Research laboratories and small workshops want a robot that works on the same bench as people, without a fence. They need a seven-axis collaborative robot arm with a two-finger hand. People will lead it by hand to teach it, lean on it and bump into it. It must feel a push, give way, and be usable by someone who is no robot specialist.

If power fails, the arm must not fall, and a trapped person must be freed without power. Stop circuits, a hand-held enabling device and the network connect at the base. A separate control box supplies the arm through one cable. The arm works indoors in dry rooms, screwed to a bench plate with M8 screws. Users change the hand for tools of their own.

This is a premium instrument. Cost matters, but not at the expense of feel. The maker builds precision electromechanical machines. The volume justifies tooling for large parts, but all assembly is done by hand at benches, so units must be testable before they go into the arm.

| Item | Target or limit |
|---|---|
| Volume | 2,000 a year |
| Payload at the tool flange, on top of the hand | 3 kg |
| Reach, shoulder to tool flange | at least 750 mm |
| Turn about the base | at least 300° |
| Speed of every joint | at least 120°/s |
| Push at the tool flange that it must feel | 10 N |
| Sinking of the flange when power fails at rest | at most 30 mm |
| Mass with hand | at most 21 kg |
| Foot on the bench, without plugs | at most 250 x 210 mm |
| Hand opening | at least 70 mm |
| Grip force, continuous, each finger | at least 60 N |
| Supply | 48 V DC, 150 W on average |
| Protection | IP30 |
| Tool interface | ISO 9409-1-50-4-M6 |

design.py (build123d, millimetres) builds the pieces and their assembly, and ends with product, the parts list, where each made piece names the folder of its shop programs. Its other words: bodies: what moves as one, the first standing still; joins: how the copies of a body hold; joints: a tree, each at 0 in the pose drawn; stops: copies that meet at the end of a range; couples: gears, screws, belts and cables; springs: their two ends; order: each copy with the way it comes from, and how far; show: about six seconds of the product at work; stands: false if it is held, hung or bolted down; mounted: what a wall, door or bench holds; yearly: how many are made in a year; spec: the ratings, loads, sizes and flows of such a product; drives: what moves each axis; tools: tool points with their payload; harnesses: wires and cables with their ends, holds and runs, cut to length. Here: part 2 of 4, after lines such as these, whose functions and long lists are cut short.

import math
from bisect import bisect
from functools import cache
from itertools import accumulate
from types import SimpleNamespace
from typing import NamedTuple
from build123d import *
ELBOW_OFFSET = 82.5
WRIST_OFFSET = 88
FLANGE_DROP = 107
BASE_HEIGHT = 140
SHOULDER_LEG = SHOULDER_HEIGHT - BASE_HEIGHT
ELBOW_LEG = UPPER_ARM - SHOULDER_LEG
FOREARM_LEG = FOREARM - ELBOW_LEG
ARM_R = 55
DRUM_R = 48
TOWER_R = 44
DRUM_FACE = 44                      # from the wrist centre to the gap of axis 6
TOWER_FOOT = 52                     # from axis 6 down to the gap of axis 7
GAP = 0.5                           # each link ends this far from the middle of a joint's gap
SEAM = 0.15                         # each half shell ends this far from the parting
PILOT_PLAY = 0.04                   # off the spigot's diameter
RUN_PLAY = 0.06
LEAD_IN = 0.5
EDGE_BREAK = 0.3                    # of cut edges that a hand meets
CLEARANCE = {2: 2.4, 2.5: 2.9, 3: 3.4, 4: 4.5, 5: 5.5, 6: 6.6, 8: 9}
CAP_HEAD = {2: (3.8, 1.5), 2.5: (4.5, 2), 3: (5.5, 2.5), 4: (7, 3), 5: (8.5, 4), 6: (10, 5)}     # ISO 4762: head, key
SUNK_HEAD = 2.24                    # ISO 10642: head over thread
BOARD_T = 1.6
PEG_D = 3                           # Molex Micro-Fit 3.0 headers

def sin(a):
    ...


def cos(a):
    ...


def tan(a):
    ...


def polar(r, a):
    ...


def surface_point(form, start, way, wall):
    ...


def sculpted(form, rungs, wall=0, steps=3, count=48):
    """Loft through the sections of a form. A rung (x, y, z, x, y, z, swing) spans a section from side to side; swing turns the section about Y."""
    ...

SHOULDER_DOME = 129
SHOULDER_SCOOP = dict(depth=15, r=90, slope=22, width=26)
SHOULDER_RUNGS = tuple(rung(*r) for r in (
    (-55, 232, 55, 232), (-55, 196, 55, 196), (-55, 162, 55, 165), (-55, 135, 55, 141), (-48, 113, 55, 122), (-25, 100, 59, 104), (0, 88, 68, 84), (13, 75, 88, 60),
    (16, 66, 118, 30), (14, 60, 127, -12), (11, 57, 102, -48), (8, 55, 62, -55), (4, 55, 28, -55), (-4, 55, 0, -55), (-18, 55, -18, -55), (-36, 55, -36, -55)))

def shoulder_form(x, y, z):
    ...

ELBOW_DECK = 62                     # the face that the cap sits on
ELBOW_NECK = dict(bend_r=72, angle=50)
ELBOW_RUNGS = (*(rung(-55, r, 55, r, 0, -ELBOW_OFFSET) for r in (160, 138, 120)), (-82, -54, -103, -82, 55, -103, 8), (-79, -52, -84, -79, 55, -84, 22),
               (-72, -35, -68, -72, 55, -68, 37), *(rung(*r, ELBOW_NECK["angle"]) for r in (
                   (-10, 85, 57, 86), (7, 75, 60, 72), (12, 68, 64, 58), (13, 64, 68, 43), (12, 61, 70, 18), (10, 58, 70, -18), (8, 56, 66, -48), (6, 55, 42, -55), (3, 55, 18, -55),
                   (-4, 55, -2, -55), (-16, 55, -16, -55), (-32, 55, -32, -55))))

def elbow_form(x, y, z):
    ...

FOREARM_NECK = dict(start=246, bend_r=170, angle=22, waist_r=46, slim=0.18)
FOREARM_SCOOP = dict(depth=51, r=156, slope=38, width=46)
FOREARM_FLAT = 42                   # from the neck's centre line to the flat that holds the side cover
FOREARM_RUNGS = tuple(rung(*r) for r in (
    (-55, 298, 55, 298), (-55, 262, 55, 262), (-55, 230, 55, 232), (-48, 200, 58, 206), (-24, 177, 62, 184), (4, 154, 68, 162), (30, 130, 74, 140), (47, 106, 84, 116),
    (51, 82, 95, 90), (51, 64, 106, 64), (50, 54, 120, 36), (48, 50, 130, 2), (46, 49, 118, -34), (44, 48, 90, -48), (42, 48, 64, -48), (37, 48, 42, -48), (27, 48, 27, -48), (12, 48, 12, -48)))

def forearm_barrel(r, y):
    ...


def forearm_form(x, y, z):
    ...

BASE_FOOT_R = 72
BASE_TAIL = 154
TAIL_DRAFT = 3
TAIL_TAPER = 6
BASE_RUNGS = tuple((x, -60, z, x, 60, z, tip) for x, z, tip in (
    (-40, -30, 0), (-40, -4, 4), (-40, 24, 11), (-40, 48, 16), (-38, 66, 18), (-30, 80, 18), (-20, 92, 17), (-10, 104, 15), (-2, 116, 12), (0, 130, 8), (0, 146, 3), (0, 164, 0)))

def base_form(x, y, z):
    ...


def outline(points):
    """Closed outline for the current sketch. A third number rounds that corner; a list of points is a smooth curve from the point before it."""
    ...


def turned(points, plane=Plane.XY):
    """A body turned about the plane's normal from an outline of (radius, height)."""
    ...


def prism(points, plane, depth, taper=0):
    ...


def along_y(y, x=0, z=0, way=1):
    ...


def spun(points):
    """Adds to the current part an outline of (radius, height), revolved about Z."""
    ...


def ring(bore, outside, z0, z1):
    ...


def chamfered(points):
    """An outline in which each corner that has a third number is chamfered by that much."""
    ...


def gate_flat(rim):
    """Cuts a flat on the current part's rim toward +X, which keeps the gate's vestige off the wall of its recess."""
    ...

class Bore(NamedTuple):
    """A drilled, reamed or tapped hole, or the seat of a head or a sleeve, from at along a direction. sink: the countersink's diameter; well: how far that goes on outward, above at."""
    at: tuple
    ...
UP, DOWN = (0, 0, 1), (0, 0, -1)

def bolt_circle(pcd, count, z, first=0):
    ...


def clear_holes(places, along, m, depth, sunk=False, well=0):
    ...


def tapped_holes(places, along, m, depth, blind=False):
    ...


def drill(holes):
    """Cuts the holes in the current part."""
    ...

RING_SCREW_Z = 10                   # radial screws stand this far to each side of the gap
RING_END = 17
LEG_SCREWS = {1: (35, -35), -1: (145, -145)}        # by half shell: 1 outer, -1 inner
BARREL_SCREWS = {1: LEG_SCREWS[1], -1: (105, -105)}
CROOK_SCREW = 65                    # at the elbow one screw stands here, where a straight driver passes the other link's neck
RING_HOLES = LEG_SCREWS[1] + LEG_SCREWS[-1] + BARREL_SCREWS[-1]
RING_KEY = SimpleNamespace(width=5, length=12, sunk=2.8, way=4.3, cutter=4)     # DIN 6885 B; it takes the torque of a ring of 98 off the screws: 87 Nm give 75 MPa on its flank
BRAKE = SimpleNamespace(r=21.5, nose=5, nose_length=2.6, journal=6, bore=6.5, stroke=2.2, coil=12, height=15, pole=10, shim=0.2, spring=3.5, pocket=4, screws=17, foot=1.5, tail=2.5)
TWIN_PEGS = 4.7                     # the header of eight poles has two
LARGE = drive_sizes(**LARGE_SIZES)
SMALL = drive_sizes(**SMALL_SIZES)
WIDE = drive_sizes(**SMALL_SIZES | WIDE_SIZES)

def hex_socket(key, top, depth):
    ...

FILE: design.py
def make_screw(standard, m, length):
    tip = [(m / 2, 0.12 * m - length), (0.38 * m, -length), (0, -length)]
    with BuildPart() as screw:
        if standard == "ISO4762":
            head, key = CAP_HEAD[m]
            spun(chamfered([(0, m), (head / 2, m, m / 10), (head / 2, 0), (m / 2, 0), *tip]))
            hex_socket(key, m, 0.55 * m)
        elif standard == "ISO10642":
            spun([(0, 0), (SUNK_HEAD * m / 2, 0), (m / 2, (1 - SUNK_HEAD) * m / 2), *tip])
            hex_socket(0.5 + m / 2, 0, 0.44 * m)
        else:
            spun([(0, 0.8 * m), (0.95 * m, 0.8 * m, 0.35 * m), (0.95 * m, 0), (m / 2, 0), (m / 2, 0.8 * m - length), (m / 10, -length), (0, -length)])
            hex_socket(0.75 * m, 0.8 * m, 0.45 * m)
    return screw.part


def make_dowel(d, length):
    with BuildPart() as dowel:
        spun(chamfered([(0, 0), (d / 2, 0, d / 10), (d / 2, length, d / 10), (0, length)]))
    return dowel.part


DOWEL_SLEEVE = SimpleNamespace(d=6, bore=4.3, seats=(2, 3))     # round a screw that joins two half shells: its length in the head's half and in the thread's


def make_dowel_sleeve():
    s = DOWEL_SLEEVE
    with BuildPart() as sleeve:
        spun(chamfered([(r, z, 0.3) if 2 * r == s.d else (r, z) for r, z in ring(s.bore, s.d, -s.seats[0], s.seats[1])]))
    return sleeve.part


def sleeve_seats(places, along, threaded):
    return [Bore(tuple(at), tuple(along), DOWEL_SLEEVE.d, DOWEL_SLEEVE.seats[threaded] + 0.2, "sleeve") for at in places]


# ================================================================ links 1 to 5: pairs of die-cast half shells
SHELL_WALL = 3.5
SHELL_PULL = 14                     # the die opens this far off the barrel's axis
PARTING_STEP = 20                   # where the partings of a neck's two flanks meet, inside its hollow
SEAT_STOCK = 0.8                    # what is left of it behind a seat is the drive's shoulder
SEAT_BAND = RING_END + 2
SCREW_SINK = 0.4
BOSS_R = 4.5
BOSS_DRAFT = 0.9
BOSS_FLOOR = 5                      # under the head of a screw that joins the halves
CLIP_SCREWS = (29, -29)             # a second pair on the ribs of each large barrel, for the clips of a tool's lead
CROOK_PAD = ((20, -99), (34.6, -99, 2), (34.6, -82, 2), (20, -82))      # gives draft to the inside of an elbow's crook
SCREW_RIB = ((-8, -4.4), (5, -3.4, 1.5), (5, 3.4, 1.5), (-8, 4.4))      # ties the forearm's inner shell to its seat band round each radial screw
DECK_T = 7
DECK_BORE = 97
HOOK_GROOVE = SimpleNamespace(d=98.6, width=4)      # through the ribs under an elbow's deck, so that the cap's hooks catch all round
# Without power, a hooked key through these holes lifts the bolts of axes 1 to 3, 5 and 7 by their knobs. Those of axes 4 and 6 lie under the caps' lids.
RELEASE_HOLE = dict(d=7, tilt=32, turn=35, in_scoop=(-24, -12), in_base=105, in_forearm=240, beside=7, in_wrist=-30)
RELEASE_PLUG = SimpleNamespace(squeeze=0.1, length=3.2, gap=1.5, head=9, t=1.5)
SIDE_COVER = SimpleNamespace(length=80, width=22, along=160, sunk=1.2, t=2, lip=4, play=0.2)


def link_sizes(**given):
    """parting: its corners as (y, distance down the neck, radius), for both flanks or for each; bosses: (across, y, distance down the neck) where the halves meet;
    screws: the angles of the barrel's radial screws; clips: how far along the barrel its clip screws stand."""
    link = SimpleNamespace(**given)
    link.down = Vector(-sin(link.swing), 0, -cos(link.swing))
    link.across = Vector(cos(link.swing), 0, -sin(link.swing))
    link.pull = Vector(0, cos(SHELL_PULL), 0) - link.down * sin(SHELL_PULL)
    link.leg_end = Plane((-link.offset, 0, -link.leg), (link.pull.X, link.pull.Y, 0), UP)       # Z into the link, X toward the outer shell
    link.barrel_end = Plane((0, link.face, 0), -link.down, (0, 1, 0))
    link.point = lambda across, y, down: link.across * across + Vector(0, y, 0) + link.down * down
    link.dowels = [link.point(*link.bosses[k]) for k in (0, -1)]
    return link


SHOULDER = link_sizes(
    name="Shoulder", form=shoulder_form, rungs=SHOULDER_RUNGS, swing=0, offset=0, leg=SHOULDER_LEG, face=0, barrel_r=ARM_R, drive=LARGE, rib=14, bosses=((35, 28, 61), (-35, 28, 61)),
    screws=BARREL_SCREWS, clips=53, parting=[((72, 0, 9), (33, 39, 50), (25, 83, 29), (0, 102, 20), (0, 290))])
ELBOW = link_sizes(
    name="Elbow", form=elbow_form, rungs=ELBOW_RUNGS, swing=ELBOW_NECK["angle"], offset=ELBOW_OFFSET, leg=ELBOW_LEG, face=0, barrel_r=ARM_R, drive=LARGE, rib=14, bosses=((36, 23, 58), (-36, 23, 58)),
    screws={**BARREL_SCREWS, 1: (CROOK_SCREW, BARREL_SCREWS[1][1])}, clips=47,
    parting=[((27, 0, 5), (25, 76, 21), (-4, 88, 14), (-13, 113), (16, 300)), ((27, 0, 5), (25, 76, 26), (7, 86, 4), (3, 100, 60), (17, 300))])
FOREARM_BOSSES = SimpleNamespace(across=21.5, y=61, downs=(69, 103))      # all four faces lie in one plane, square to the die's pull
FOREARM_LINK = link_sizes(
    name="Forearm", form=forearm_form, rungs=FOREARM_RUNGS, swing=0, offset=0, leg=FOREARM_LEG, face=DRUM_FACE, barrel_r=DRUM_R, drive=SMALL, rib=7.5,
    bosses=[(side * FOREARM_BOSSES.across, FOREARM_BOSSES.y + (down - FOREARM_BOSSES.downs[0]) * tan(SHELL_PULL), down) for down in FOREARM_BOSSES.downs for side in (1, -1)],
    screws=BARREL_SCREWS, clips=0,
    parting=[((78, 0, 25), (90, 21, 6), (67, 40, 45), (60, 108, 90), (9, 171, 70), (0, 222, 100), (0, 360))])


def parted(link, half, seam):
    """All that lies on one half's side of the parting, which runs flat through the barrel's axis and then follows the neck."""
    spans = [(220, -220)] if len(link.parting) == 1 else [(220, PARTING_STEP), (PARTING_STEP, -220)]
    with BuildPart() as side:
        for corners, (start, end) in zip(link.parting, spans):
            line = [(link.face - 30, -130), (link.face - 30, 0), *corners]
            away = [(y + half * 400 * cos(SHELL_PULL), down - half * 400 * sin(SHELL_PULL)) for y, down in (line[-1], line[0])]
            with BuildSketch(Plane(link.point(start, 0, 0), (0, 1, 0), -link.across)):
                add(outline(line + away))
                offset(amount=-seam, kind=Kind.INTERSECTION)
            extrude(amount=start - end, dir=-link.across)
    return side.part


def leg_band(link, half, start=GAP):
    """The thicker wall that the leg's seat is cut in. In the outer shell its ledge rises with the die's pull."""
    rise = math.degrees(math.asin(link.pull.Z)) + 3 if half > 0 else 0
    return turned(ring(LARGE.ring - 2 * SEAT_STOCK, 140, start, 60), link.leg_end).split(Plane(link.leg_end.location * Pos(0, 0, SEAT_BAND) * Rot(0, -rise, 0)), Keep.BOTTOM)


def rib_plane(link, angle, r):
    """Square to a radial screw of the barrel, X along the die's pull."""
    out = link.barrel_end.x_dir * cos(angle) + link.barrel_end.y_dir * sin(angle)
    return Plane(link.barrel_end.from_local_coords((0, 0, RING_SCREW_Z)) + out * r, link.pull - out * link.pull.dot(out), out)


def barrel_band(link, half, start=GAP):
    """The thicker wall that the barrel's seat is cut in. In the outer shell it is ribs that run out along the die's pull."""
    r = link.drive.ring / 2 - SEAT_STOCK
    if half < 0:
        return turned([(r, start), (r + 9, start), (r + 9, 3), (r + 2.5, SEAT_BAND), (r, SEAT_BAND)], link.barrel_end)
    level = max(SEAT_BAND, link.clips + 4)
    pad = turned([(r, start), (link.barrel_r + 8, start), (link.barrel_r + 8, level + 60), (r + 60 * tan(7), level + 60), (r, level)], Plane(link.barrel_end.location * Rot(0, 0, 180)))
    ribs, w = [], link.rib / 2
    for angle in sorted({0, *BARREL_SCREWS[half], *link.screws[half]}):
        plane = rib_plane(link, angle, r - 3)
        ribs += (pad & prism([(-70, 1.6 - w), (78, -1.6 - w), (78, w + 1.6), (-70, w - 1.6)], plane, 22)).solids()
    return Compound(ribs)


def boss_plane(link, spot, half):
    return Plane(link.point(*spot), link.across, link.pull * half)


def boss(link, spot, half):
    return turned([(0, 0), (BOSS_R, 0), (BOSS_R + 70 * tan(BOSS_DRAFT), 70), (0, 70)] if half > 0 else [(0, 0), (BOSS_R + 2.5, 0), (BOSS_R + 4.5, 37), (0, 37)], boss_plane(link, spot, half))


def screw_well(m, plane, floor):
    """The cored hollow that takes a cap screw's head."""
    r = CAP_HEAD[m][0] / 2 + 0.4
    return turned([(0, floor), (r, floor), (r + 30 * tan(2.5), floor + 30), (0, floor + 30)], plane)


def screw_wells(link):
    return [screw_well(4, boss_plane(link, spot, -1), BOSS_FLOOR) for spot in link.bosses]


def link_ends(link, start=GAP, reach=60, more=2):
    """What lies beyond the leg's and the barrel's end face."""
    return [turned(ring(0, 2 * (r + more), -reach, start), end) for r, end in ((ARM_R, link.leg_end), (link.barrel_r, link.barrel_end))]


def rim_breaks(link):
    """What is chamfered off the outer edge of both end faces."""
    return [turned([(r - EDGE_BREAK - GAP, 0), (r + 1, 0), (r + 1, GAP + EDGE_BREAK + 1)], end) for r, end in ((ARM_R, link.leg_end), (link.barrel_r, link.barrel_end))]


def link_room(link, half):
    """The hollow of one half as it is cast."""
    solid = [leg_band(link, half, -50), barrel_band(link, half, -50), *(boss(link, spot, half) for spot in link.bosses)]
    if link is ELBOW:
        solid.append(turned(ring(0, 150, ELBOW_DECK - DECK_T, 90), link.barrel_end))
    if link is ELBOW and half > 0:
        solid.append(prism(CROOK_PAD, Plane((0, 0, 0), link.leg_end.y_dir, link.pull).offset(-40), 110, -1))
    if link is FOREARM_LINK and half < 0:
        seat, wall = link.drive.ring / 2, link.barrel_r - SHELL_WALL / 2
        solid += [prism(SCREW_RIB, rib_plane(link, angle, seat), wall - seat) for angle in link.screws[half]]
    room = sculpted(link.form, link.rungs, SHELL_WALL)
    for body in solid:
        room = room.cut(body)
    return room


def link_side(link, half, seam):
    """One half's side of the parting, which is flat where the bosses meet."""
    flat = lambda way: [turned([(0, 0), (BOSS_R + 3.5, 0), (BOSS_R + 7, 28), (0, 28)], boss_plane(link, spot, way)) for spot in link.bosses]
    return parted(link, half, seam).fuse(*flat(half)).cut(*flat(-half))


def radial_screws(end, r, m, angles, wall):
    return [Bore(tuple(end.from_local_coords((*polar(r - SCREW_SINK, a), RING_SCREW_Z))), tuple(end.x_dir * -cos(a) - end.y_dir * sin(a)), CLEARANCE[m], wall, sink=round(SUNK_HEAD * m, 2), well=3)
            for a in angles]


def leg_screws(link, half):
    return radial_screws(link.leg_end, ARM_R, LARGE.ring_screw, LEG_SCREWS[half], ARM_R - LARGE.ring / 2)


def barrel_screws(link, half):
    return radial_screws(link.barrel_end, link.barrel_r, link.drive.ring_screw, link.screws[half], link.barrel_r - link.drive.ring / 2)


def clip_screws(link):
    row = link.barrel_end.offset(link.clips)
    r = surface_point(link.form, tuple(row.origin), tuple(row.x_dir), 0)
    return [hole._replace(d=4, kind="tap") for hole in radial_screws(row.offset(-RING_SCREW_Z), r, 4, CLIP_SCREWS, r - LARGE.ring / 2 + SEAT_STOCK)] if link.clips else []


def cross_screws(link):
    return clear_holes([link.point(*spot) - link.pull * BOSS_FLOOR for spot in link.bosses], link.pull, 4, BOSS_FLOOR + 0.5)


def release_holes(link, half):
    """They begin on the surface and run in nearly square to it, to the side of a knob."""
    if link is SHOULDER and half < 0:
        slope, (x, y) = SHOULDER_SCOOP["slope"], RELEASE_HOLE["in_scoop"]
        return [Bore((x, y, y * tan(slope) - SHOULDER_SCOOP["r"]), (0, sin(slope), -cos(slope)), RELEASE_HOLE["d"], SHELL_WALL + 1.5)]
    if link is SHOULDER:
        way = Vector(-sin(RELEASE_HOLE["tilt"]), cos(RELEASE_HOLE["tilt"]), 0).rotate(Axis.Y, RELEASE_HOLE["turn"])
        return [Bore(tuple(Vector(0, SHOULDER_DOME - ARM_R, 0) + way * ARM_R), tuple(-way), RELEASE_HOLE["d"], SHELL_WALL + 1)]
    if link is FOREARM_LINK and half < 0:
        x, y = polar(BRAKE.r + RELEASE_HOLE["beside"], RELEASE_HOLE["in_forearm"])
        start, way = Vector(x, y, BRAKE.height + 1 - WIDE.plate_back - link.leg), Vector(0, -sin(FOREARM_SCOOP["slope"]), cos(FOREARM_SCOOP["slope"]))
        return [Bore(tuple(start + way * surface_point(link.form, tuple(start), tuple(way), 0)), tuple(-way), RELEASE_HOLE["d"], SHELL_WALL + 2)]
    return []


def shell_holes(link, half):
    holes = leg_screws(link, half) + barrel_screws(link, half) + release_holes(link, half)
    if half < 0:
        return holes + cross_screws(link)
    return holes + clip_screws(link) + tapped_holes([link.point(*spot) for spot in link.bosses], link.pull, 4, 11.5, True)


def shell_dowels(link, half):
    """Two sleeves locate the halves on each other. Their seats are made first, and every other cut is set from them."""
    return sleeve_seats(link.dowels, link.pull * half, half > 0)


def keyed_end(link, half):
    """The seat in which a half has its keyway, X toward it; None for a small drive's."""
    if half < 0:
        return Plane(link.leg_end.location * Rot(0, 0, 180))
    return link.barrel_end if link.drive.keyed else None


def seat_keyway(end):
    k, r = RING_KEY, LARGE.ring / 2
    half = (k.width + PILOT_PLAY) / 2
    return prism([(r - 2, -half), (r + k.way, -half, k.cutter / 2), (r + k.way, half, k.cutter / 2), (r - 2, half)], end, RING_END)


def seat_profile(d):
    """What is cut away for a drive's ring: a bore with a lead-in, down to the shoulder."""
    return [(0, -1), (d.ring / 2 + LEAD_IN + GAP, -1), (d.ring / 2 + LEAD_IN + GAP, 0), (d.ring / 2, GAP + LEAD_IN), (d.ring / 2, RING_END), (0, RING_END)]


def side_cover_plane():
    """On the flat of the forearm's outer side, X along the arm."""
    bend_r, angle = FOREARM_NECK["bend_r"], FOREARM_NECK["angle"]
    along, out = Vector(0, sin(angle), cos(angle)), Vector(0, cos(angle), -sin(angle))
    return Plane(Vector(0, bend_r, -FOREARM_NECK["start"]) + out * (FOREARM_FLAT - bend_r) + along * (SIDE_COVER.along - bend_r * math.radians(angle)), along, out)


def make_half_shell(link, half):
    with BuildPart() as shell:
        add(sculpted(link.form, link.rungs))
        add(link_side(link, half, SEAM), mode=Mode.INTERSECT)
        add(link_room(link, half), mode=Mode.SUBTRACT)
        add(link_ends(link) + screw_wells(link) * (half < 0), mode=Mode.SUBTRACT)
        add(rim_breaks(link), mode=Mode.SUBTRACT)
        add([turned(seat_profile(LARGE), link.leg_end), turned(seat_profile(link.drive), link.barrel_end)], mode=Mode.SUBTRACT)
        if link is ELBOW and half > 0:
            g, ledge = HOOK_GROOVE, ELBOW_DECK - DECK_T
            groove = [(0, ledge - g.width), (g.d / 2, ledge - g.width), (g.d / 2, ledge)]
            add(turned(chamfered([*groove, (DECK_BORE / 2, ledge), (DECK_BORE / 2, ELBOW_DECK, LEAD_IN), (80, ELBOW_DECK), (80, 90), (0, 90)]), link.barrel_end), mode=Mode.SUBTRACT)
        if link is FOREARM_LINK and half > 0:
            c = SIDE_COVER
            with BuildSketch(side_cover_plane().offset(-c.sunk)):
                SlotOverall(c.length, c.width)
            extrude(amount=5, mode=Mode.SUBTRACT)
            with BuildSketch(side_cover_plane()):
                SlotOverall(c.length - 2 * c.lip, c.width - 2 * c.lip)
            extrude(amount=-SHELL_WALL - 1.5, mode=Mode.SUBTRACT)
        if keyed_end(link, half):
            add(seat_keyway(keyed_end(link, half)), mode=Mode.SUBTRACT)
        drill(shell_dowels(link, half))
        drill(shell_holes(link, half))
    return shell.part


def make_release_plug():
    """z = 0 is the shell's surface. The gap under the head takes a fingernail, and clears the slope of the shell."""
    p, r = RELEASE_PLUG, RELEASE_HOLE["d"] / 2 + RELEASE_PLUG.squeeze
    with BuildPart() as plug:
        spun(chamfered([(0, -p.length), (r, -p.length, 0.4), (r, p.gap), (p.head / 2, p.gap), (p.head / 2, p.gap + p.t, 0.5), (0, p.gap + p.t)]))
    return plug.part


def make_side_cover():
    """Closes the window over the forearm's wires."""
    c = SIDE_COVER
    with BuildPart() as cover:
        with BuildSketch():
            SlotOverall(c.length - 2 * c.play, c.width - 2 * c.play)
        extrude(amount=c.t, taper=2)
        fillet(cover.faces().sort_by(Axis.Z)[-1].edges(), 0.7)
        gate_flat(c.length / 2 - c.play)
    return cover.part


# ================================================================ caps
CAP_WALL = 2.2
HOOK = SimpleNamespace(t=1.2, width=10, barb=0.5, land=0.4, play=0.1, nose=3)
LID = SimpleNamespace(r=32, rise=7, sunk=1.2, hole=29, collar=6)
ELBOW_CAP = SimpleNamespace(curve=((52, 0), (50, 18), (44.5, 32), (35, 42)), bore=DECK_BORE / 2, grip=DECK_T)
WRIST_CAP = SimpleNamespace(curve=((46.6, 0), (44.5, 5), (40.5, 9), (35, 12)), bore=42.5, grip=DECK_T)
BUMPER = SimpleNamespace(t=2.2, gap=0.15, start=72, crease=104, rim=1.15, side=((73, 60), (76, -12, 14), (104, -24, 14), (140, -10), (140, 60)))


def hooks(bore, grip, root):
    """Four tongues that hang from z = 0 through a bore and catch behind it with a ramp of 45 degrees; root: the outline that ties them to the wall above."""
    out, h = bore - HOOK.play, HOOK
    with BuildPart() as tongues:
        spun([*root, (out, 0), (out, h.play - grip), (bore + h.barb, -grip - h.barb), (bore + h.barb, -grip - h.barb - h.land), (out - 0.4, -grip - h.nose), (out - h.t + 0.2, -grip - h.nose), (out - h.t, 0)])
        with BuildSketch(Plane.XY.offset(30)):
            Rectangle(4 * bore, h.width + 1)
            Rectangle(h.width + 1, 4 * bore)
        extrude(amount=-45, taper=1, mode=Mode.INTERSECT)
    return tongues.part


def cap_profile(cap):
    (foot, _), *rise = cap.curve
    top = rise[-1][1]
    slope = [math.atan2(b[1] - a[1], a[0] - b[0]) for a, b in zip(cap.curve, cap.curve[2:])]
    inside = [(r - CAP_WALL * math.sin(s), z - CAP_WALL * math.cos(s)) for (r, z), s in zip(rise, slope)]
    under = top - LID.sunk - LID.collar
    return [(foot - CAP_WALL - 0.2, 0), (foot, 0), (foot - 0.05, LID.sunk), rise, (LID.r + 0.3, top), (LID.r + 0.2, top - LID.sunk), (LID.hole + 0.1, top - LID.sunk), (LID.hole, under), (LID.hole + 1.5, under),
            (LID.hole + 1.7, top - 3), (rise[-1][0] - 0.4, top - 3), [*inside[::-1], (foot - CAP_WALL - 0.2, 0)]]


def make_cap(cap):
    """The grey ring that closes a barrel. It snaps into the barrel's bore, and takes a lid over the driver board's plugs."""
    (foot, _), (r1, z1), (r2, z2), _ = cap.curve
    inside = cap.bore - HOOK.play - HOOK.t - 0.4
    meet = z1 + (z2 - z1) * (r1 - CAP_WALL / 2 - inside) / (r1 - r2)
    with BuildPart() as shell:
        spun(cap_profile(cap))
        add(hooks(cap.bore, cap.grip, [(inside, meet), (r1 - CAP_WALL / 2, z1), (foot - CAP_WALL / 2, 0)]))
    return shell.part


def make_cap_lid():
    crown = (LID.r ** 2 + LID.rise ** 2) / (2 * LID.rise)
    dome = lambda radii, under: [(r, LID.sunk + LID.rise - crown + math.sqrt(crown ** 2 - r ** 2) - under) for r in radii]
    with BuildPart() as lid:
        spun([(LID.hole - 1.5, 0), (LID.r, 0), (LID.r - 0.05, LID.sunk), dome((27, 21, 14, 7, 3, 0), 0), *dome([0], CAP_WALL), [*dome((3, 7, 14, 21), CAP_WALL), (LID.hole - 1.5, 0)]])
        add(hooks(LID.hole, LID.collar, [(LID.hole - 1, 0.5)]))
        gate_flat(LID.r)
    return lid.part


def bumper_curve(lift):
    """The forearm barrel's outline, lifted off its surface."""
    form, centre = lambda r, y, _: forearm_barrel(r, y), (0, BUMPER.start - 4, 0)
    spots = [(a, surface_point(form, centre, (*polar(1, a), 0), -lift)) for a in range(0, 65, 4)]
    return [(t * cos(a), centre[1] + t * sin(a)) for a, t in spots]


def bumper_outside():
    """A band with draft and a cone, which meet in a crease."""
    r = DRUM_R + BUMPER.gap + BUMPER.t
    return [(r + 0.3, BUMPER.start - 4), (r - 0.3, BUMPER.crease), bumper_curve(BUMPER.rim)[-1]]


def make_forearm_cap():
    """A soft grey horseshoe, bonded round the forearm's dome."""
    inside = bumper_curve(BUMPER.gap)
    with BuildPart() as cap:
        add(turned([inside[0], *bumper_outside(), inside[-1], inside[-2::-1]], Plane((0, 0, 0), DOWN, (0, 1, 0))))
        add(prism(BUMPER.side, Plane.YZ.offset(-60), 120), mode=Mode.INTERSECT)
    return cap.part


# ================================================================ base
BASE_WALL = 4.5
BASE_LOFT = dict(steps=4, count=80)
WING = SimpleNamespace(t=12, front=-4, half=95, corner_x=-40, rear_half=79, draft=3, corner_cores=((-144, 59), (-136, 60.5), (-11, 75), (-11, 86), (-22, 73.5)))
TABLE_HOLES = ((-22, 83), (-139, 70))               # M8
SHEET_T = 3
# The bottom plate lies in a milled rebate, 0.5 above the milled foot, and is screwed to bosses on the walls
BOTTOM = SimpleNamespace(z=SHEET_T + 0.5, rim=3.1, play=0.3, edge=((24, 64.4), (5, 72.4, 20), (-151, 55, 26)), bosses=((57, 27, 25), (-48, 60.5, 96), (-122, 52.5, 98)))      # bosses: x, y and the way to the wall
BASE_BOARD = SimpleNamespace(length=72, width=70, x=-103, z=39.6, pegs=((-2.5, 0), (31, 0)), posts=((-134, 30), (-134, -30), (-72, 30), (-72, -30)))
POST_R = 3.5
# A light's seat is turned by skew to lie along the flank, 1.5 under it; its window is a wedge, whose face stands more upright
LIGHT = SimpleNamespace(angle=81, lean=9.5, skew=16, r=66.2, z=47, length=70, width=9, height=6.5, wedge=3.5, lip=1.5, slot=6.5, wall=2, play=0.3)
LAMP = SimpleNamespace(angle=60, lean=8, r=58, z=49, screws=78, width=12, flat=7, bend=22, flange=17)      # the brackets behind the lights
SIDE_SOCKETS = ((-34, 58), (-34, 31))               # x and z of the M12 sockets for the enabling device and the stop button
NETWORK_SOCKET = (-62, 62)
MAIN_SOCKET_Z = 22
SPOT_FACE = 0.8
BASE_END = Plane((0, 0, BASE_HEIGHT), (0, 1, 0), DOWN)


def leaning(angle, lean, r, z):
    """A plane on the column's flank: Z outward, X upward."""
    out = Vector(*polar(cos(lean), angle), sin(lean))
    return Plane((*polar(r, angle), z), Vector(*polar(-sin(lean), angle), cos(lean)), out)


def light_plane(side):
    return Plane(leaning(side * LIGHT.angle, LIGHT.lean, LIGHT.r, LIGHT.z).location * Rot(-side * LIGHT.skew, 0, 0))


def lamp_plane(side):
    return leaning(side * LAMP.angle, LAMP.lean, LAMP.r, LAMP.z)


def on_base(start, way):
    """The plane that touches the base's outside, seen from a point inside it."""
    way = Vector(way).normalized()
    return Plane(Vector(start) + way * surface_point(base_form, tuple(start), tuple(way), 0), way.cross(Vector(UP)), way)


def socket_planes():
    flank = (-sin(TAIL_TAPER), -cos(TAIL_TAPER), tan(TAIL_DRAFT))
    planes = [on_base((x, -55, z), flank) for x, z in (*SIDE_SOCKETS, NETWORK_SOCKET)] + [on_base((-140, 0, MAIN_SOCKET_Z), (-1, 0, tan(TAIL_DRAFT)))]
    return [plane.offset(-SPOT_FACE) for plane in planes]


SOCKET_THREADS = (12, 12, 12, 20)


def base_ring_screws():
    return radial_screws(BASE_END, ARM_R + 0.2, LARGE.ring_screw, LEG_SCREWS[1] + LEG_SCREWS[-1], 7)


def lamp_screws(side):
    plane, out = lamp_plane(side), []
    for end in (1, -1):
        foot = plane.origin + plane.x_dir * end * LAMP.screws / 2
        grip = (on_base(foot, plane.z_dir).origin - foot).length - SCREW_SINK
        out += clear_holes([foot + plane.z_dir * grip], -plane.z_dir, 3, grip + 0.5, sunk=True, well=2)
    return out


def base_release_hole():
    wall = on_base((0, 0, BASE_HEIGHT + LARGE.plate_back - BRAKE.height - 1), (*polar(1, RELEASE_HOLE["in_base"]), 0))
    return Bore(tuple(wall.origin + wall.z_dir), tuple(-wall.z_dir), RELEASE_HOLE["d"], BASE_WALL + 3)


def board_screw_places(z):
    return [(*p, z) for p in BASE_BOARD.posts]


def bottom_screw_places(z):
    return [(x, side * y, z) for x, y, _ in BOTTOM.bosses for side in (1, -1)]


def bottom_rebate():
    with BuildSketch() as rebate:
        add(outline([*BOTTOM.edge, *((x, -y, *r) for x, y, *r in BOTTOM.edge[::-1])]))
        Circle(BASE_FOOT_R - BOTTOM.rim)
    return rebate.sketch.face()


def base_holes():
    return (base_ring_screws() + [base_release_hole()] + lamp_screws(1) + lamp_screws(-1) + clear_holes([(x, side * y, 0) for x, y in TABLE_HOLES for side in (1, -1)], UP, 8, WING.t)
            + tapped_holes(board_screw_places(BASE_BOARD.z) + bottom_screw_places(BOTTOM.z), UP, 3, 8, True)
            + [Bore(tuple(plane.origin), tuple(-plane.z_dir), m, BASE_WALL + 0.5, "tap") for plane, m in zip(socket_planes(), SOCKET_THREADS)])


def base_outside():
    w = WING
    half = [(w.front, w.half, 12), (w.corner_x, w.half, 60), (4 - BASE_TAIL, w.rear_half, 10)]
    with BuildPart() as body:
        add(prism([*half, *((x, -y, r) for x, y, r in half[::-1])], Plane.XY.offset(-1), w.t + 1, w.draft))
        fillet(body.faces().sort_by(Axis.Z)[-1].edges(), 2.5)
        add(sculpted(base_form, BASE_RUNGS, 0, **BASE_LOFT))
    return body.part


def base_room():
    r, band = LARGE.ring / 2 - SEAT_STOCK, BASE_HEIGHT - SEAT_BAND
    with BuildPart() as room:
        add(sculpted(base_form, BASE_RUNGS, BASE_WALL, **BASE_LOFT))
        add(turned([(r, band), (r + 14, band - 3), (70, 200), (r - 3, 200)]), mode=Mode.SUBTRACT)
        add([turned([(0, 0), (POST_R, 0), (POST_R + 1.3, 70), (0, 70)], Plane(at)) for at in board_screw_places(BASE_BOARD.z)], mode=Mode.SUBTRACT)
        for side in (1, -1):
            for x, y, way in BOTTOM.bosses:
                rib = [(-POST_R, 0.5 - POST_R, 2.8), (8, -POST_R - 1), (8, POST_R + 1), (-POST_R, POST_R - 0.5, 2.8)]
                add(prism(rib, Plane((x, side * y, SHEET_T), (*polar(1, side * way), 0), UP), 90, -1), mode=Mode.SUBTRACT)
            plane, half = lamp_plane(side), LAMP.width / 2
            add(prism([(half - 1, 0), (half + 5, 12), (-half - 5, 12), (1 - half, 0)], Plane(plane.origin - plane.x_dir * (LAMP.z - BOTTOM.z - 1), plane.y_dir, plane.x_dir), 175), mode=Mode.SUBTRACT)
    return room.part


def wing_pockets():
    """Cored from below: the wings' hollows, and leads for the table screws."""
    (x0, _), (x1, _) = TABLE_HOLES
    pocket = prism([(x0 - 8, 72, 3), (x0 - 8, 90.5, 3), (x1 + 9, 77.5, 3), (x1 + 9, 60.5, 3)], Plane.XY.offset(-1), WING.t - 3, 4)
    return ([pocket, pocket.mirror(Plane.XZ)]
            + [turned([(0, -1), (4.1, -1), (3.4, WING.t), (0, WING.t)], Plane((x, side * y, 0))) for x, y in TABLE_HOLES for side in (1, -1)]
            + [turned([(0, -1), (3.2, -1), (2.5, WING.t - 4), (0, WING.t - 4)], Plane((x, side * y, 0))) for x, y in WING.corner_cores for side in (1, -1)])


def make_base_housing():
    with BuildPart() as base:
        add(base_outside())
        add([base_room(), *wing_pockets()], mode=Mode.SUBTRACT)
        with Locations((0, 0, 0)):
            Box(400, 400, BASE_HEIGHT - GAP, align=(Align.CENTER, Align.CENTER, Align.MIN), mode=Mode.INTERSECT)
        add(turned(seat_profile(LARGE), Plane((0, 0, BASE_HEIGHT), z_dir=DOWN)), mode=Mode.SUBTRACT)
        add(seat_keyway(BASE_END), mode=Mode.SUBTRACT)
        for side in (1, -1):
            with BuildSketch(light_plane(side)):
                SlotOverall(LIGHT.length, LIGHT.width)
            extrude(amount=LIGHT.height, mode=Mode.SUBTRACT)
            with BuildSketch(light_plane(side)):
                SlotOverall(LIGHT.length - 2 * LIGHT.lip, LIGHT.width - 2 * LIGHT.lip)
            extrude(amount=-LIGHT.slot, mode=Mode.SUBTRACT)
        extrude(bottom_rebate(), BOTTOM.z, mode=Mode.SUBTRACT)
        add([turned(ring(0, m + 8, 0, 5), plane) for plane, m in zip(socket_planes(), SOCKET_THREADS)], mode=Mode.SUBTRACT)
        drill(base_holes())
    return base.part


def make_bottom_plate():
    with BuildPart() as plate:
        with BuildSketch():
            add(bottom_rebate())
            offset(amount=-BOTTOM.play, kind=Kind.INTERSECTION)
        extrude(amount=SHEET_T)
        drill(bottom_screws())
    return plate.part


def bottom_screws():
    return clear_holes(bottom_screw_places(0), UP, 3, SHEET_T, sunk=True)


def make_base_board():
    inlet, bus = BASE_BOARD.pegs
    with BuildPart() as board:
        with BuildSketch():
            RectangleRounded(BASE_BOARD.length, BASE_BOARD.width, 4)
            with Locations([(x - BASE_BOARD.x, y) for x, y in BASE_BOARD.posts]):
                Circle(3.2 / 2, mode=Mode.SUBTRACT)
            with Locations(inlet):
                Circle(PEG_D / 2, mode=Mode.SUBTRACT)
            with Locations(bus), GridLocations(0, TWIN_PEGS, 1, 2):
                Circle(PEG_D / 2, mode=Mode.SUBTRACT)
        extrude(amount=BOARD_T)
    return board.part


def make_light_window():
    face = Plane((0, 0, LIGHT.height), z_dir=(-sin(LIGHT.wedge), 0, cos(LIGHT.wedge)))
    with BuildPart() as hollow:
        with BuildSketch():
            SlotOverall(LIGHT.length - 2 * LIGHT.wall, LIGHT.width - 2 * LIGHT.wall)
        extrude(amount=2 * LIGHT.height, taper=2)
        split(bisect_by=face.offset(-LIGHT.wall), keep=Keep.BOTTOM)
        fillet(hollow.faces().filter_by(face).edges(), LIGHT.wall / 2)
    with BuildPart() as window:
        with BuildSketch():
            SlotOverall(LIGHT.length - LIGHT.play, LIGHT.width - LIGHT.play)
        extrude(amount=2 * LIGHT.height, taper=1)
        split(bisect_by=face, keep=Keep.BOTTOM)
        fillet(window.faces().filter_by(face).edges(), 2.2)
        gate_flat((LIGHT.length - LIGHT.play) / 2)
        add(hollow.part, mode=Mode.SUBTRACT)
    return window.part


def lamp_bracket_holes():
    return tapped_holes([(end * LAMP.screws / 2, 0, SHEET_T) for end in (1, -1)], DOWN, 3, SHEET_T)


LAMP_FLANGE = Pos(0, LAMP.flat, -SHEET_T) * Rot(-LAMP.bend, 0, 0) * Pos(0, 0, 2 * SHEET_T)       # where the bend ends, on its outer face


def make_lamp_bracket():
    """Holds an LED strip behind a light window."""
    with BuildPart() as bracket:
        with BuildSketch(Plane.XZ.offset(-LAMP.flat)) as section:
            Rectangle(LAMP.screws + 10, SHEET_T, align=(Align.CENTER, Align.MIN))
        extrude(amount=LAMP.flat + LAMP.width / 2 - 1)
        revolve(section.sketch, Axis((0, LAMP.flat, -SHEET_T), (-1, 0, 0)), LAMP.bend)
        with Locations(LAMP_FLANGE):
            Box(LAMP.screws + 10, LAMP.flange, SHEET_T, align=(Align.CENTER, Align.MIN, Align.MAX))
        drill(lamp_bracket_holes())
    return bracket.part


def make_led_strip():
    with BuildPart() as strip:
        Box(54, 7, 1.2, align=(Align.CENTER, Align.CENTER, Align.MIN))
    return strip.part


def make_round_socket(m):
    """A round panel socket: z = 0 is the panel's face, its thread goes into the panel."""
    with BuildPart() as socket:
        with BuildSketch():
            RegularPolygon(m / 2 + 1 + m // 12, 6, major_radius=False)
        extrude(amount=2.5)
        spun(chamfered([(0, -m / 2 - 3), (m / 2, -m / 2 - 3, LEAD_IN), (m / 2, 0.8 * m, LEAD_IN), (0.36 * m, 0.8 * m), (0.36 * m, 3), (0, 3)]))
    return socket.part


def plug_length(m):
    return 30 + m


def make_round_plug(m):
    r, end = m / 2 + 1.2, plug_length(m)
    with BuildPart() as plug:
        spun(chamfered([(m / 2, 2.5), (r, 2.5, 0.4), (r, m + 2, 0.4), (r - 1, m + 2), (r - 1, m + 3), (r - 0.2, m + 3, 0.4), (r - 0.6, end - 10), (0.3 * m + 0.6, end), (0, end), (0, 0.8 * m), (m / 2, 0.8 * m)]))
    return plug.part


# ================================================================ link 6: drawn with axis 6 along Y, and axis 7 upright at x = WRIST_OFFSET
WRIST_WALL = 3

TOWER_CURVE = ((43.2, -42), (41.6, -26), (43.2, -4), (44, 18), (42.8, 46), (40, 68), (36, 88))
TOWER_TOP = 76
KEYPAD_SLOPE = 9
DRUM_BACK = 37
DRUM_DRAFT = 0.9
WEB = SimpleNamespace(width=61, height=85, corner=29, fillet=5)
KEYPAD = SimpleNamespace(r=33, sunk=1.6, t=2, opening=30, deck=4.5, board_r=29, mat=1, stand=5.5, posts=((21, 14), (21, -14), (-25, 0)), post_r=2.4)
# Keys: x, y, length, width. The rocker at the front has five switches under it.
KEYS = ((9, 0, 30, 30), (-10, 19, 13, 9), (-10, -19, 13, 9), (-15, 0, 8, 17))
KEY_SWITCHES = ((9, 0), (19, 0), (-1, 0), (9, 10), (9, -10), *(key[:2] for key in KEYS[1:]))
WRIST_BOSSES = [(WRIST_OFFSET + x, 0, 50) for x in (35, -35)]       # the screws and sleeves that join the halves
WRIST_GRIP = 6
TOWER_END = Plane((WRIST_OFFSET, 0, -TOWER_FOOT))
DRUM_END = Plane((0, DRUM_FACE, 0), (-1, 0, 0), (0, -1, 0))
CAP_END = Plane((0, -DRUM_BACK, 0), (1, 0, 1), (0, -1, 0))
KEYPAD_PLANE = Plane((WRIST_OFFSET, 0, TOWER_TOP), (cos(KEYPAD_SLOPE), 0, -sin(KEYPAD_SLOPE)), (sin(KEYPAD_SLOPE), 0, cos(KEYPAD_SLOPE)))


def web_section(wall):
    with BuildSketch(Plane.YZ) as section:
        RectangleRounded(WEB.width - 2 * wall, WEB.height - 2 * wall, WEB.corner - wall)
    return section.sketch


@cache
def wrist_body(wall=0, past=0, half=0):
    """Tower, drum and the web between them; with a wall, the room inside, which runs past the open ends, and whose roof has draft for one half."""
    curve, foot, end = [(r - wall, z) for r, z in TOWER_CURVE], GAP - TOWER_FOOT, DRUM_R - DRUM_DRAFT - wall
    with BuildPart() as body:
        add(turned([(0, foot - past), (TOWER_R - wall, foot - past), (TOWER_R - wall, foot), curve, (0, curve[-1][1])], Plane((WRIST_OFFSET, 0, 0))))
        split(bisect_by=Plane(KEYPAD_PLANE.offset((1 - KEYPAD.deck) * bool(wall)).location * Rot(-1.5 * half, 0, 0)), keep=Keep.BOTTOM)
        fillet(body.faces().filter_by(GeomType.PLANE).sort_by(Axis.Z)[-1].edges(), 1.5 if wall else 3)
        add(turned([(0, -DRUM_BACK - past), (end, -DRUM_BACK - past), (DRUM_R - wall, 0), (end, DRUM_FACE - GAP + past), (0, DRUM_FACE - GAP + past)], Plane((0, 0, 0), (-1, 0, 0), (0, 1, 0))))
        extrude(web_section(wall), WRIST_OFFSET)
        if not wall:
            fillet(body.edges(Select.NEW), WEB.fillet)
    return body.part


def wrist_room(half):
    r, lip = SMALL.ring / 2 - SEAT_STOCK, WRIST_CAP.bore - SEAT_STOCK
    with BuildPart() as room:
        add(wrist_body(WRIST_WALL, 2, half))
        add(turned([(r, -5), (TOWER_R, -5), (TOWER_R, SEAT_BAND + 7), (r, SEAT_BAND)], TOWER_END), mode=Mode.SUBTRACT)
        extrude(web_section(WRIST_WALL), WRIST_OFFSET)
        add(turned([(r - 0.6, -5), (DRUM_R - 1, -5), (DRUM_R - 1, 5), (r - 0.3, 5)], DRUM_END), mode=Mode.SUBTRACT)
        add([prism([(r - 0.2, -4.5), (DRUM_R - 1.5, -4.5), (DRUM_R - 1.5, 4.5), (r - 0.2, 4.5)], Plane(DRUM_END.location * Pos(0, 0, 4) * Rot(0, 0, a)), SEAT_BAND - 4, 2) for a in RING_HOLES], mode=Mode.SUBTRACT)
        add(turned([(lip - 0.4, 5), (DRUM_R - 1.5, 5), (DRUM_R - 2, -DECK_T), (lip + 0.2, -DECK_T)], CAP_END), mode=Mode.SUBTRACT)
        add([turned([(0, -1), (4.9 + 0.7 * half, -1), (6 + half, 45), (0, 45)], along_y(0, x, z, half)) for x, _, z in WRIST_BOSSES], mode=Mode.SUBTRACT)
    return room.part


def tower_screws(half):
    return radial_screws(TOWER_END, TOWER_CURVE[0][0] - 0.1, SMALL.ring_screw, [half * pair[0] for pair in BARREL_SCREWS.values()], 6)


def drum_screws():
    return radial_screws(DRUM_END, DRUM_R - 0.7, SMALL.ring_screw, BARREL_SCREWS[1] + BARREL_SCREWS[-1], 10)


def wrist_cross_screws():
    return clear_holes([(x, WRIST_GRIP, z) for x, _, z in WRIST_BOSSES], (0, -1, 0), 3, WRIST_GRIP + 0.5)


def wrist_wells():
    return [screw_well(3, along_y(0, x, z), WRIST_GRIP) for x, _, z in WRIST_BOSSES]


def wrist_dowels(half):
    return sleeve_seats(WRIST_BOSSES, (0, half, 0), half < 0)


def wrist_release_hole():
    x, y = polar(1, RELEASE_HOLE["in_wrist"])
    return Bore((WRIST_OFFSET + TOWER_R * x, TOWER_R * y, BRAKE.height + 1 - SMALL.plate_back - TOWER_FOOT), (-x, -y, 0), RELEASE_HOLE["d"], WRIST_WALL + 1.5)


def wrist_holes(half):
    return tower_screws(half) + (drum_screws() + wrist_cross_screws() if half > 0 else tapped_holes(WRIST_BOSSES, (0, -1, 0), 3, 10.5, True) + [wrist_release_hole()])


def keypad_seat():
    k = KEYPAD
    return [(0, 1), (k.r + 0.2, 1), (k.r + 0.2, -k.sunk), (k.opening, -k.sunk), (k.opening, -k.deck - 0.5), (0, -k.deck - 0.5)]


def make_wrist_shell(half):
    """half 1 lies toward the forearm and holds drive 6; half -1 takes the cap."""
    with BuildPart() as shell:
        add(wrist_body())
        add(wrist_room(half), mode=Mode.SUBTRACT)
        split(bisect_by=along_y(0, way=half))
        add([turned(seat_profile(SMALL), TOWER_END), turned(keypad_seat(), KEYPAD_PLANE), *wrist_wells()], mode=Mode.SUBTRACT)
        add(turned(seat_profile(SMALL), DRUM_END) if half > 0 else turned(chamfered([(0, 1), (45, 1), (45, 0), (WRIST_CAP.bore, 0, LEAD_IN), (WRIST_CAP.bore, -DECK_T - 0.5), (0, -DECK_T - 0.5)]), CAP_END), mode=Mode.SUBTRACT)
        drill(wrist_dowels(half))
        drill(wrist_holes(half))
    return shell.part


def key_outlines(grow, z):
    with BuildSketch(Plane.XY.offset(z)) as keys:
        for x, y, length, width in KEYS:
            with Locations((x, y)):
                RectangleRounded(length + 2 * grow, width + 2 * grow, 0.4 * min(length, width) + grow, rotation=45 * (length == width))
    return keys.sketch


def make_keypad_bezel():
    """z = 0 is its underside."""
    k = KEYPAD
    with BuildPart() as bezel:
        spun([(0, 0), (k.r, 0), (k.r - 0.1, k.t, 0.6), (0, k.t)])
        gate_flat(k.r)
        extrude(key_outlines(0.25, 0), k.t, mode=Mode.SUBTRACT)
        add([turned([(k.post_r, 0), (k.post_r - 0.15, -k.stand), (0.9, -k.stand), (0.8, 0)], Plane((*p, 0))) for p in k.posts])
    return bezel.part


SWITCH_H = 2.3                      # a tactile switch and the air over it


def make_key_mat():
    """Silicone keys on one sheet; a pip under each stands over its switch."""
    k = KEYPAD
    with BuildPart() as mat:
        with BuildSketch():
            Circle(k.board_r)
            with Locations(*k.posts):
                Circle(k.post_r - 0.1, mode=Mode.SUBTRACT)
        extrude(amount=-k.mat)
        extrude(key_outlines(0, 0), k.t + 1.6)
        fillet(mat.edges().group_by(Axis.Z)[-1], 1)
        extrude(key_outlines(-1.2, -k.mat), k.mat + 1, mode=Mode.SUBTRACT)
        add([turned([(0, 1.5), (1.8, 1.5), (1.4, SWITCH_H - k.stand), (0, SWITCH_H - k.stand)], Plane((*p, 0))) for p in KEY_SWITCHES])
    return mat.part


def make_keypad_board():
    with BuildPart() as board:
        with BuildSketch():
            Circle(KEYPAD.board_r)
            with Locations(*KEYPAD.posts):
                Circle(2.4 / 2, mode=Mode.SUBTRACT)
        extrude(amount=BOARD_T)
    return board.part


# ================================================================ link 7: Z runs down axis 7 from the level of axis 6, and the grip points along +Y
FLANGE_BODY = SimpleNamespace(r=42, band=56, end=97, floor=88)
FLANGE_SEAM = SimpleNamespace(z=78, width=0.6, depth=0.4)
TOOL_FLANGE = SimpleNamespace(d=63, pcd=50, screw=6, pin=6, pin_angle=45, centring=31.5, depth=6)      # ISO 9409-1-50-4-M6
HAND_SOCKET = Plane((0, SPOT_FACE - FLANGE_BODY.r, 82), (1, 0, 0), (0, -1, 0))
GRIP = SimpleNamespace(root=20, tip=90, root_half=31, tip_half=15, top=58, tip_top=72, bottom=101, tip_bottom=99.5, corner=8, end=7, wall=2, rib_root=0.7, pull=1, screws=((17, 33), (-17, 33)))
BUTTON = SimpleNamespace(y=(48, 78), half=(11, 7), z=84, corner=4, proud=1.5, skin=1, dish=0.7, dish_r=32)
BUTTON_GROOVE = SimpleNamespace(depth=1, wall=1.2, flange=1.2, squeeze=0.1)       # each button sits on the grip's wall like a grommet
MODE_BUTTON = SimpleNamespace(y=60, d=10.4, proud=1, skin=0.7, stem=7.9)
ENABLING_SWITCH = SimpleNamespace(y=sum(BUTTON.y) / 2, length=14, width=10, height=10, plunger=6, proud=4, travel=2.4)
GRIP_BOARD = SimpleNamespace(y=(47, 84), half=9)


def flange_body_profile():
    f, top, seat = FLANGE_BODY, TOWER_FOOT + GAP, SMALL.ring / 2
    return chamfered([(seat, top, LEAD_IN), (TOWER_R, top, LEAD_IN), (TOWER_R, f.band), (f.r, f.band + 2), (f.r, f.end, 1), (TOOL_FLANGE.d / 2, f.end), (TOOL_FLANGE.d / 2, FLANGE_DROP, LEAD_IN),
                      (TOOL_FLANGE.centring / 2, FLANGE_DROP, LEAD_IN), (TOOL_FLANGE.centring / 2, FLANGE_DROP - TOOL_FLANGE.depth), (0, FLANGE_DROP - TOOL_FLANGE.depth), (0, f.floor),
                      (seat - SEAT_STOCK, f.floor), (seat - SEAT_STOCK, TOWER_FOOT + RING_END), (seat, TOWER_FOOT + RING_END)])


def flange_ring_screws():
    return radial_screws(Plane.XY.offset(TOWER_FOOT), FLANGE_BODY.r, SMALL.ring_screw, LEG_SCREWS[1] + LEG_SCREWS[-1], 4.5)


def flange_body_holes():
    t = TOOL_FLANGE
    return (tapped_holes(bolt_circle(t.pcd, 4, FLANGE_DROP), DOWN, t.screw, 10, True) + [Bore((*polar(t.pcd / 2, t.pin_angle), FLANGE_DROP), DOWN, t.pin, FLANGE_DROP - FLANGE_BODY.floor, "ream")]
            + tapped_holes([(*p, FLANGE_BODY.end) for p in GRIP.screws], DOWN, 3, 5.4, True) + flange_ring_screws()
            + [Bore(tuple(HAND_SOCKET.origin), (0, 1, 0), 8, 5, "tap"), Bore((0, FLANGE_BODY.r, HAND_SOCKET.origin.Z), (0, -1, 0), 10, 6)])


def make_flange_body():
    with BuildPart() as body:
        spun(flange_body_profile())
        add(turned(ring(2 * (FLANGE_BODY.r - FLANGE_SEAM.depth), 2 * TOWER_R, FLANGE_SEAM.z, FLANGE_SEAM.z + FLANGE_SEAM.width)), mode=Mode.SUBTRACT)
        add(turned(ring(0, 14, 0, 3), HAND_SOCKET), mode=Mode.SUBTRACT)
        drill(flange_body_holes())
    return body.part


def grip_half_width(y):
    return GRIP.root_half + (GRIP.tip_half - GRIP.root_half) * (y - GRIP.root) / (GRIP.tip - GRIP.root)


def grip_body(wall=0):
    g = GRIP
    with BuildPart() as body:
        for y in (g.root - bool(wall), g.tip - wall):
            t = (y - g.root) / (g.tip - g.root)
            top, bottom = g.top + t * (g.tip_top - g.top) + wall, g.bottom + t * (g.tip_bottom - g.bottom) - wall
            with BuildSketch(along_y(y, z=(top + bottom) / 2)):
                RectangleRounded(2 * (grip_half_width(y) - wall), bottom - top, g.corner - wall)
        loft(ruled=True)
        fillet(body.faces().sort_by(Axis.Y)[-1].edges(), g.end - wall)
    return body.part


def button_plane(side):
    """Z runs outward from the grip's middle."""
    return Plane((0, 0, BUTTON.z), (0, 1, 0), (side, 0, 0))


def button_outline(grow=0):
    b = BUTTON
    (y0, y1), (h0, h1), r = b.y, b.half, b.corner + grow
    return [(y0 - grow, -h0 - grow, r), (y1 + grow, -h1 - grow, r), (y1 + grow, h1 + grow, r), (y0 - grow, h0 + grow, r)]


def grip_room():
    """The hollow of the grip, and the room that the flange body takes from its root. Pads take the screws, and two ribs the board along three of its edges."""
    f, rail = FLANGE_BODY, GRIP_BOARD.half - 2.5
    with BuildPart() as room:
        walls = add(grip_body(GRIP.wall)).shell()
        for side in (1, -1):
            rib = prism([(side * 1.2, 52), (side * 2.1, 52), (side * 2.5, GRIP.tip), (side * 0.8, GRIP.tip)], Plane.XY.offset(60), 45)
            add(rib - prism([(50, 60), (66, 60), (66, BUTTON.z - rail - 0.1), (76, BUTTON.z - rail + 0.3), (76, BUTTON.z + rail), (50, BUTTON.z + rail)], Plane.YZ.offset(-5), 10), mode=Mode.SUBTRACT)
        flanks = room.faces().filter_by(lambda face: abs(face.normal_at().X) > cos(2))
        fillet([edge for edge in flanks.edges() if walls.distance_to(edge @ 0.5) < 0.01], GRIP.rib_root)
        for x, y in GRIP.screws:
            add(prism([(x - 4, 15), (x + 4, 15), (x + 5.5, GRIP.tip), (x - 5.5, GRIP.tip)], Plane.XY.offset(f.end), 6), mode=Mode.SUBTRACT)
        spun([(0, 50), (TOWER_R + 0.2, 50), (TOWER_R + 0.2, f.band + 0.1), (f.r + 0.2, f.band + 2.1), (f.r + 0.2, f.end), (TOOL_FLANGE.d / 2 + 0.5, f.end), (TOOL_FLANGE.d / 2 + 0.5, 110), (0, 110)])
    return room.part


def grip_window(side):
    return prism(button_outline(-BUTTON_GROOVE.depth - BUTTON_GROOVE.squeeze), button_plane(side).offset(8), 70)


def grip_seam():
    """It carries the flange body's seam on round the grip."""
    with BuildPart() as seam:
        with Locations(Plane((0, FLANGE_BODY.r, FLANGE_SEAM.z), z_dir=(0, -sin(GRIP.pull), cos(GRIP.pull)))):
            Box(2 * GRIP.tip, 2 * GRIP.tip, FLANGE_SEAM.width, align=(Align.CENTER, Align.CENTER, Align.MIN))
        add(grip_body(FLANGE_SEAM.depth), mode=Mode.SUBTRACT)
    return seam.part


def grip_screws():
    return clear_holes([(*p, GRIP.bottom - 0.6) for p in GRIP.screws], DOWN, 3, GRIP.bottom - 0.6 - FLANGE_BODY.end, sunk=True, well=1)


def mode_button_plane():
    """On the grip's back, Z outward."""
    slope = (GRIP.tip_top - GRIP.top) / (GRIP.tip - GRIP.root)
    return Plane((0, MODE_BUTTON.y, GRIP.top + slope * (MODE_BUTTON.y - GRIP.root)), (1, 0, 0), (0, slope, -1))


def grip_holes():
    back = mode_button_plane()
    return grip_screws() + [Bore(tuple(back.origin), tuple(-back.z_dir), round(MODE_BUTTON.d - 2 * (BUTTON_GROOVE.depth + BUTTON_GROOVE.squeeze), 1), GRIP.wall + 0.5)]


def make_grip(drilled=True):
    with BuildPart() as grip:
        add(grip_body())
        add([grip_room(), grip_window(1), grip_window(-1), grip_seam()], mode=Mode.SUBTRACT)
        if drilled:
            drill(grip_holes())
    return grip.part


def button_flank():
    middle = sum(BUTTON.y) / 2
    return Plane((middle, 0, grip_half_width(middle)), z_dir=(GRIP.root_half - GRIP.tip_half, 0, GRIP.tip - GRIP.root))


def button_layer(grow, low, high):
    """The button's outline between two heights over the grip's flank."""
    with BuildPart() as layer:
        add(prism(button_outline(grow), Plane.XY, 40))
        split(bisect_by=button_flank().offset(high), keep=Keep.BOTTOM)
        split(bisect_by=button_flank().offset(low))
    return layer.part


def make_grip_button():
    """A silicone cap whose lip and flange hold the grip's wall between them. Only its dished skin moves: the stem stands on the enabling switch's plunger, which pushes it back and ends its travel."""
    b, g, s, flank = BUTTON, BUTTON_GROOVE, ENABLING_SWITCH, button_flank()
    dish, tip = flank.offset(b.proud - b.dish + b.dish_r).location * Rot(90, 0, 0), BOARD_T / 2 + s.height + s.proud
    with BuildPart() as hollow:
        add(button_layer(-g.depth - g.wall, -GRIP.wall - g.flange, b.proud - b.skin))
        with Locations(dish):
            Sphere(b.dish_r + b.skin, mode=Mode.SUBTRACT)
    with BuildPart() as button:
        add(button_layer(0, 0, b.proud))
        fillet(button.faces().filter_by(flank).sort_by(Axis.Z)[-1].edges(), 1)
        add([button_layer(-g.depth, -GRIP.wall, 0), button_layer(0, -GRIP.wall - g.flange, -GRIP.wall)])
        add(hollow.part, mode=Mode.SUBTRACT)
        add(turned([(0, tip), (2.4, tip), (2.8, 25), (0, 25)], Plane((s.y, 0, 0))).split(flank.offset(b.proud - b.skin), Keep.BOTTOM))
        with Locations(dish):
            Sphere(b.dish_r, mode=Mode.SUBTRACT)
    return button.part


def make_mode_button():
    """A silicone cap in the grip's back; its stem stands over a switch on the board's edge, and that edge ends its travel."""
    b, g, rim, foot = MODE_BUTTON, BUTTON_GROOVE, MODE_BUTTON.d / 2, -GRIP.wall - BUTTON_GROOVE.flange
    neck, inside = rim - g.depth, rim - g.depth - g.wall
    with BuildPart() as button:
        spun([(0, b.proud), (rim, b.proud, 0.7), (rim, 0), (neck, 0), (neck, -GRIP.wall), (rim, -GRIP.wall), (rim - g.depth / 2, foot), (inside + 0.1, foot), (inside, b.proud - b.skin),
              (2.1, b.proud - b.skin), (2, -b.stem), (0, -b.stem)])
    return button.part


def make_enabling_switch():
    s = ENABLING_SWITCH
    with BuildPart() as switch:
        Box(s.length, s.width, s.height, align=(Align.CENTER, Align.CENTER, Align.MIN))
        add(turned(ring(0, s.plunger + RUN_PLAY, s.height - s.proud - s.travel, s.height)), mode=Mode.SUBTRACT)
    return switch.part


def make_enabling_plunger():
    s = ENABLING_SWITCH
    with BuildPart() as plunger:
        spun(ring(0, s.plunger, s.height - s.proud, s.height + s.proud))
    return plunger.part


def make_grip_board():
    (y0, y1), half = GRIP_BOARD.y, GRIP_BOARD.half
    with BuildPart() as board:
        add(prism([(y0, -half, 1), (y1, -half, 1), (y1, half, 1), (y0, half, 1)], Plane.XY, BOARD_T))
    return board.part


# ================================================================ hand: z = 0 is the flange's face, the fingers move along Y
OPENING = 29
FINGER_TRAVEL = 40
ADAPTER_T = 8
HAND_HALF = 19.5
HAND_WALL = 2
HAND_EDGE = 5
HAND_SIDE = ((102, 66, 7), (-102, 66, 7), (-98, 13, 9), (-103, 5, 9), (-103, -12, 7), (-84, -12, 30), (-48, -8, 7), (-41, 1, 5), (96, 1, 16))
HAND_RECESS = SimpleNamespace(length=144, height=13, z=18, depth=0.9)
HAND_SCREW_Z = 29
FRAME = SimpleNamespace(half=16, plate=14, inside=70, outside=76, bottom=61, rib_y=22, rib_t=7, rib_end=34, screws=9, lug=(6, 21))
DOWEL_SLOT = SimpleNamespace(length=3.6, width=3)       # the end plate's second dowel only keeps it from turning
SPINDLE = SimpleNamespace(z=46, d=6, lead=2, journal=4, bearing=(4, 9, 4), nut=10, nut_length=16, end=84)
GUIDE = SimpleNamespace(x=10, z=54, d=6, bush=8, rod=5.98, bore=6.04)       # the rod is f7; the bush is E10 once it is pressed in
CARRIAGE = SimpleNamespace(y=(2, 30), half=15.5, top=38.5, bottom=61.5, groove=60)
HAND_MOTOR = SimpleNamespace(d=22, length=50, boss=10, shaft=4, screws=17)
GEARS = SimpleNamespace(module=0.6, pinion=17, wheel=51, y=(79, 84), flat=1.5, backlash=0.06)
HAND_MOTOR.z = SPINDLE.z - GEARS.module * (GEARS.pinion + GEARS.wheel) / 2
HAND_BOARD = SimpleNamespace(length=38, width=31, y=-48, holes=((11.5, -9), (-11.5, 9)))
FINGER = SimpleNamespace(width=16, screw_y=20, seat=70, tip=(95, 112), pad=11, skin=2, stretch=0.4,
                         side=((12, 60), (27, 60), (27, 73, 3), (9, 93.5, 4), (9, 110, 0.5), (2, 110, 0.5), (2, 91, 2), (12, 72, 4)))
FINGER_SLOT = SimpleNamespace(x=FINGER.width / 2 + 0.6, y=FINGER_TRAVEL + 28.5, z=62, lean=5)       # half its width and length; its ends lean where the mould's halves shut on each other
GROMMET = Plane((0, -98.7, 22), (1, 0, 0), (0, -1, -0.075))
HAND_LEAD_D = 4.2


def adapter_profile():
    r, spigot = TOOL_FLANGE.d / 2, (TOOL_FLANGE.centring - PILOT_PLAY) / 2
    return chamfered([(8, -3, 0.3), (spigot, -3, LEAD_IN), (spigot, 0), (r, 0, LEAD_IN), (r, ADAPTER_T, LEAD_IN), (8, ADAPTER_T, 0.3)])


def adapter_screws():
    return clear_holes([(a * FRAME.screws, b * FRAME.rib_y, 0.3) for a in (1, -1) for b in (1, -1)], UP, 4, ADAPTER_T - 0.3, sunk=True, well=0.3)


def adapter_holes():
    t = TOOL_FLANGE
    return adapter_screws() + clear_holes(bolt_circle(t.pcd, 2, 0), UP, t.screw, ADAPTER_T) + [Bore((*polar(t.pcd / 2, t.pin_angle), 0), UP, t.pin, ADAPTER_T, "ream")]


def make_hand_adapter():
    """Mates with ISO 9409-1-50-4-M6."""
    with BuildPart() as adapter:
        spun(adapter_profile())
        drill(adapter_holes())
    return adapter.part


def hand_body(side, wall=0):
    """The outside of a hand shell, or its room."""
    with BuildPart() as body:
        with BuildSketch(Plane.YZ):
            add(outline(HAND_SIDE))
            if wall:
                offset(amount=-wall)
        extrude(amount=HAND_HALF - wall, taper=1)
        fillet(body.faces().sort_by(Axis.X)[-1].edges(), HAND_EDGE - wall)
        if wall:
            add([turned([(0, 0), (5, 0), (5.5, 3), (0, 3)], Plane((FRAME.half, y, HAND_SCREW_Z), z_dir=(1, 0, 0))) for y in (FRAME.rib_y, -FRAME.rib_y)], mode=Mode.SUBTRACT)
        with BuildSketch(Plane.YZ.offset(HAND_HALF - wall)):
            with Locations((0, HAND_RECESS.z)):
                RectangleRounded(HAND_RECESS.length + 2 * wall, HAND_RECESS.height + 2 * wall, 3 + wall)
        extrude(amount=-HAND_RECESS.depth, taper=30, mode=Mode.SUBTRACT)
    return body.part if side > 0 else body.part.mirror(Plane.YZ)


def hand_openings():
    """For the adapter, the fingers and the lead."""
    x, y = FINGER_SLOT.x, FINGER_SLOT.y
    end = y + x * tan(FINGER_SLOT.lean)
    slot = prism([(0, end), (x, y), (x, -y), (0, -end), (-x, -y), (-x, y)], Plane.XY.offset(FINGER_SLOT.z), 30)
    return [turned(ring(0, TOOL_FLANGE.d + 0.6, -3, ADAPTER_T + 0.3)), slot, turned(ring(0, 6.5, -4, 3), GROMMET)]


def hand_shell_screws(side):
    return clear_holes([(side * (HAND_HALF - 0.2), y, HAND_SCREW_Z) for y in (FRAME.rib_y, -FRAME.rib_y)], (-side, 0, 0), 3, HAND_HALF - 0.2 - FRAME.half, sunk=True, well=0.5)


def make_hand_shell(side):
    with BuildPart() as shell:
        add(hand_body(side))
        add(hand_body(side, HAND_WALL), mode=Mode.SUBTRACT)
        add(hand_openings(), mode=Mode.SUBTRACT)
        drill(hand_shell_screws(side))
    return shell.part
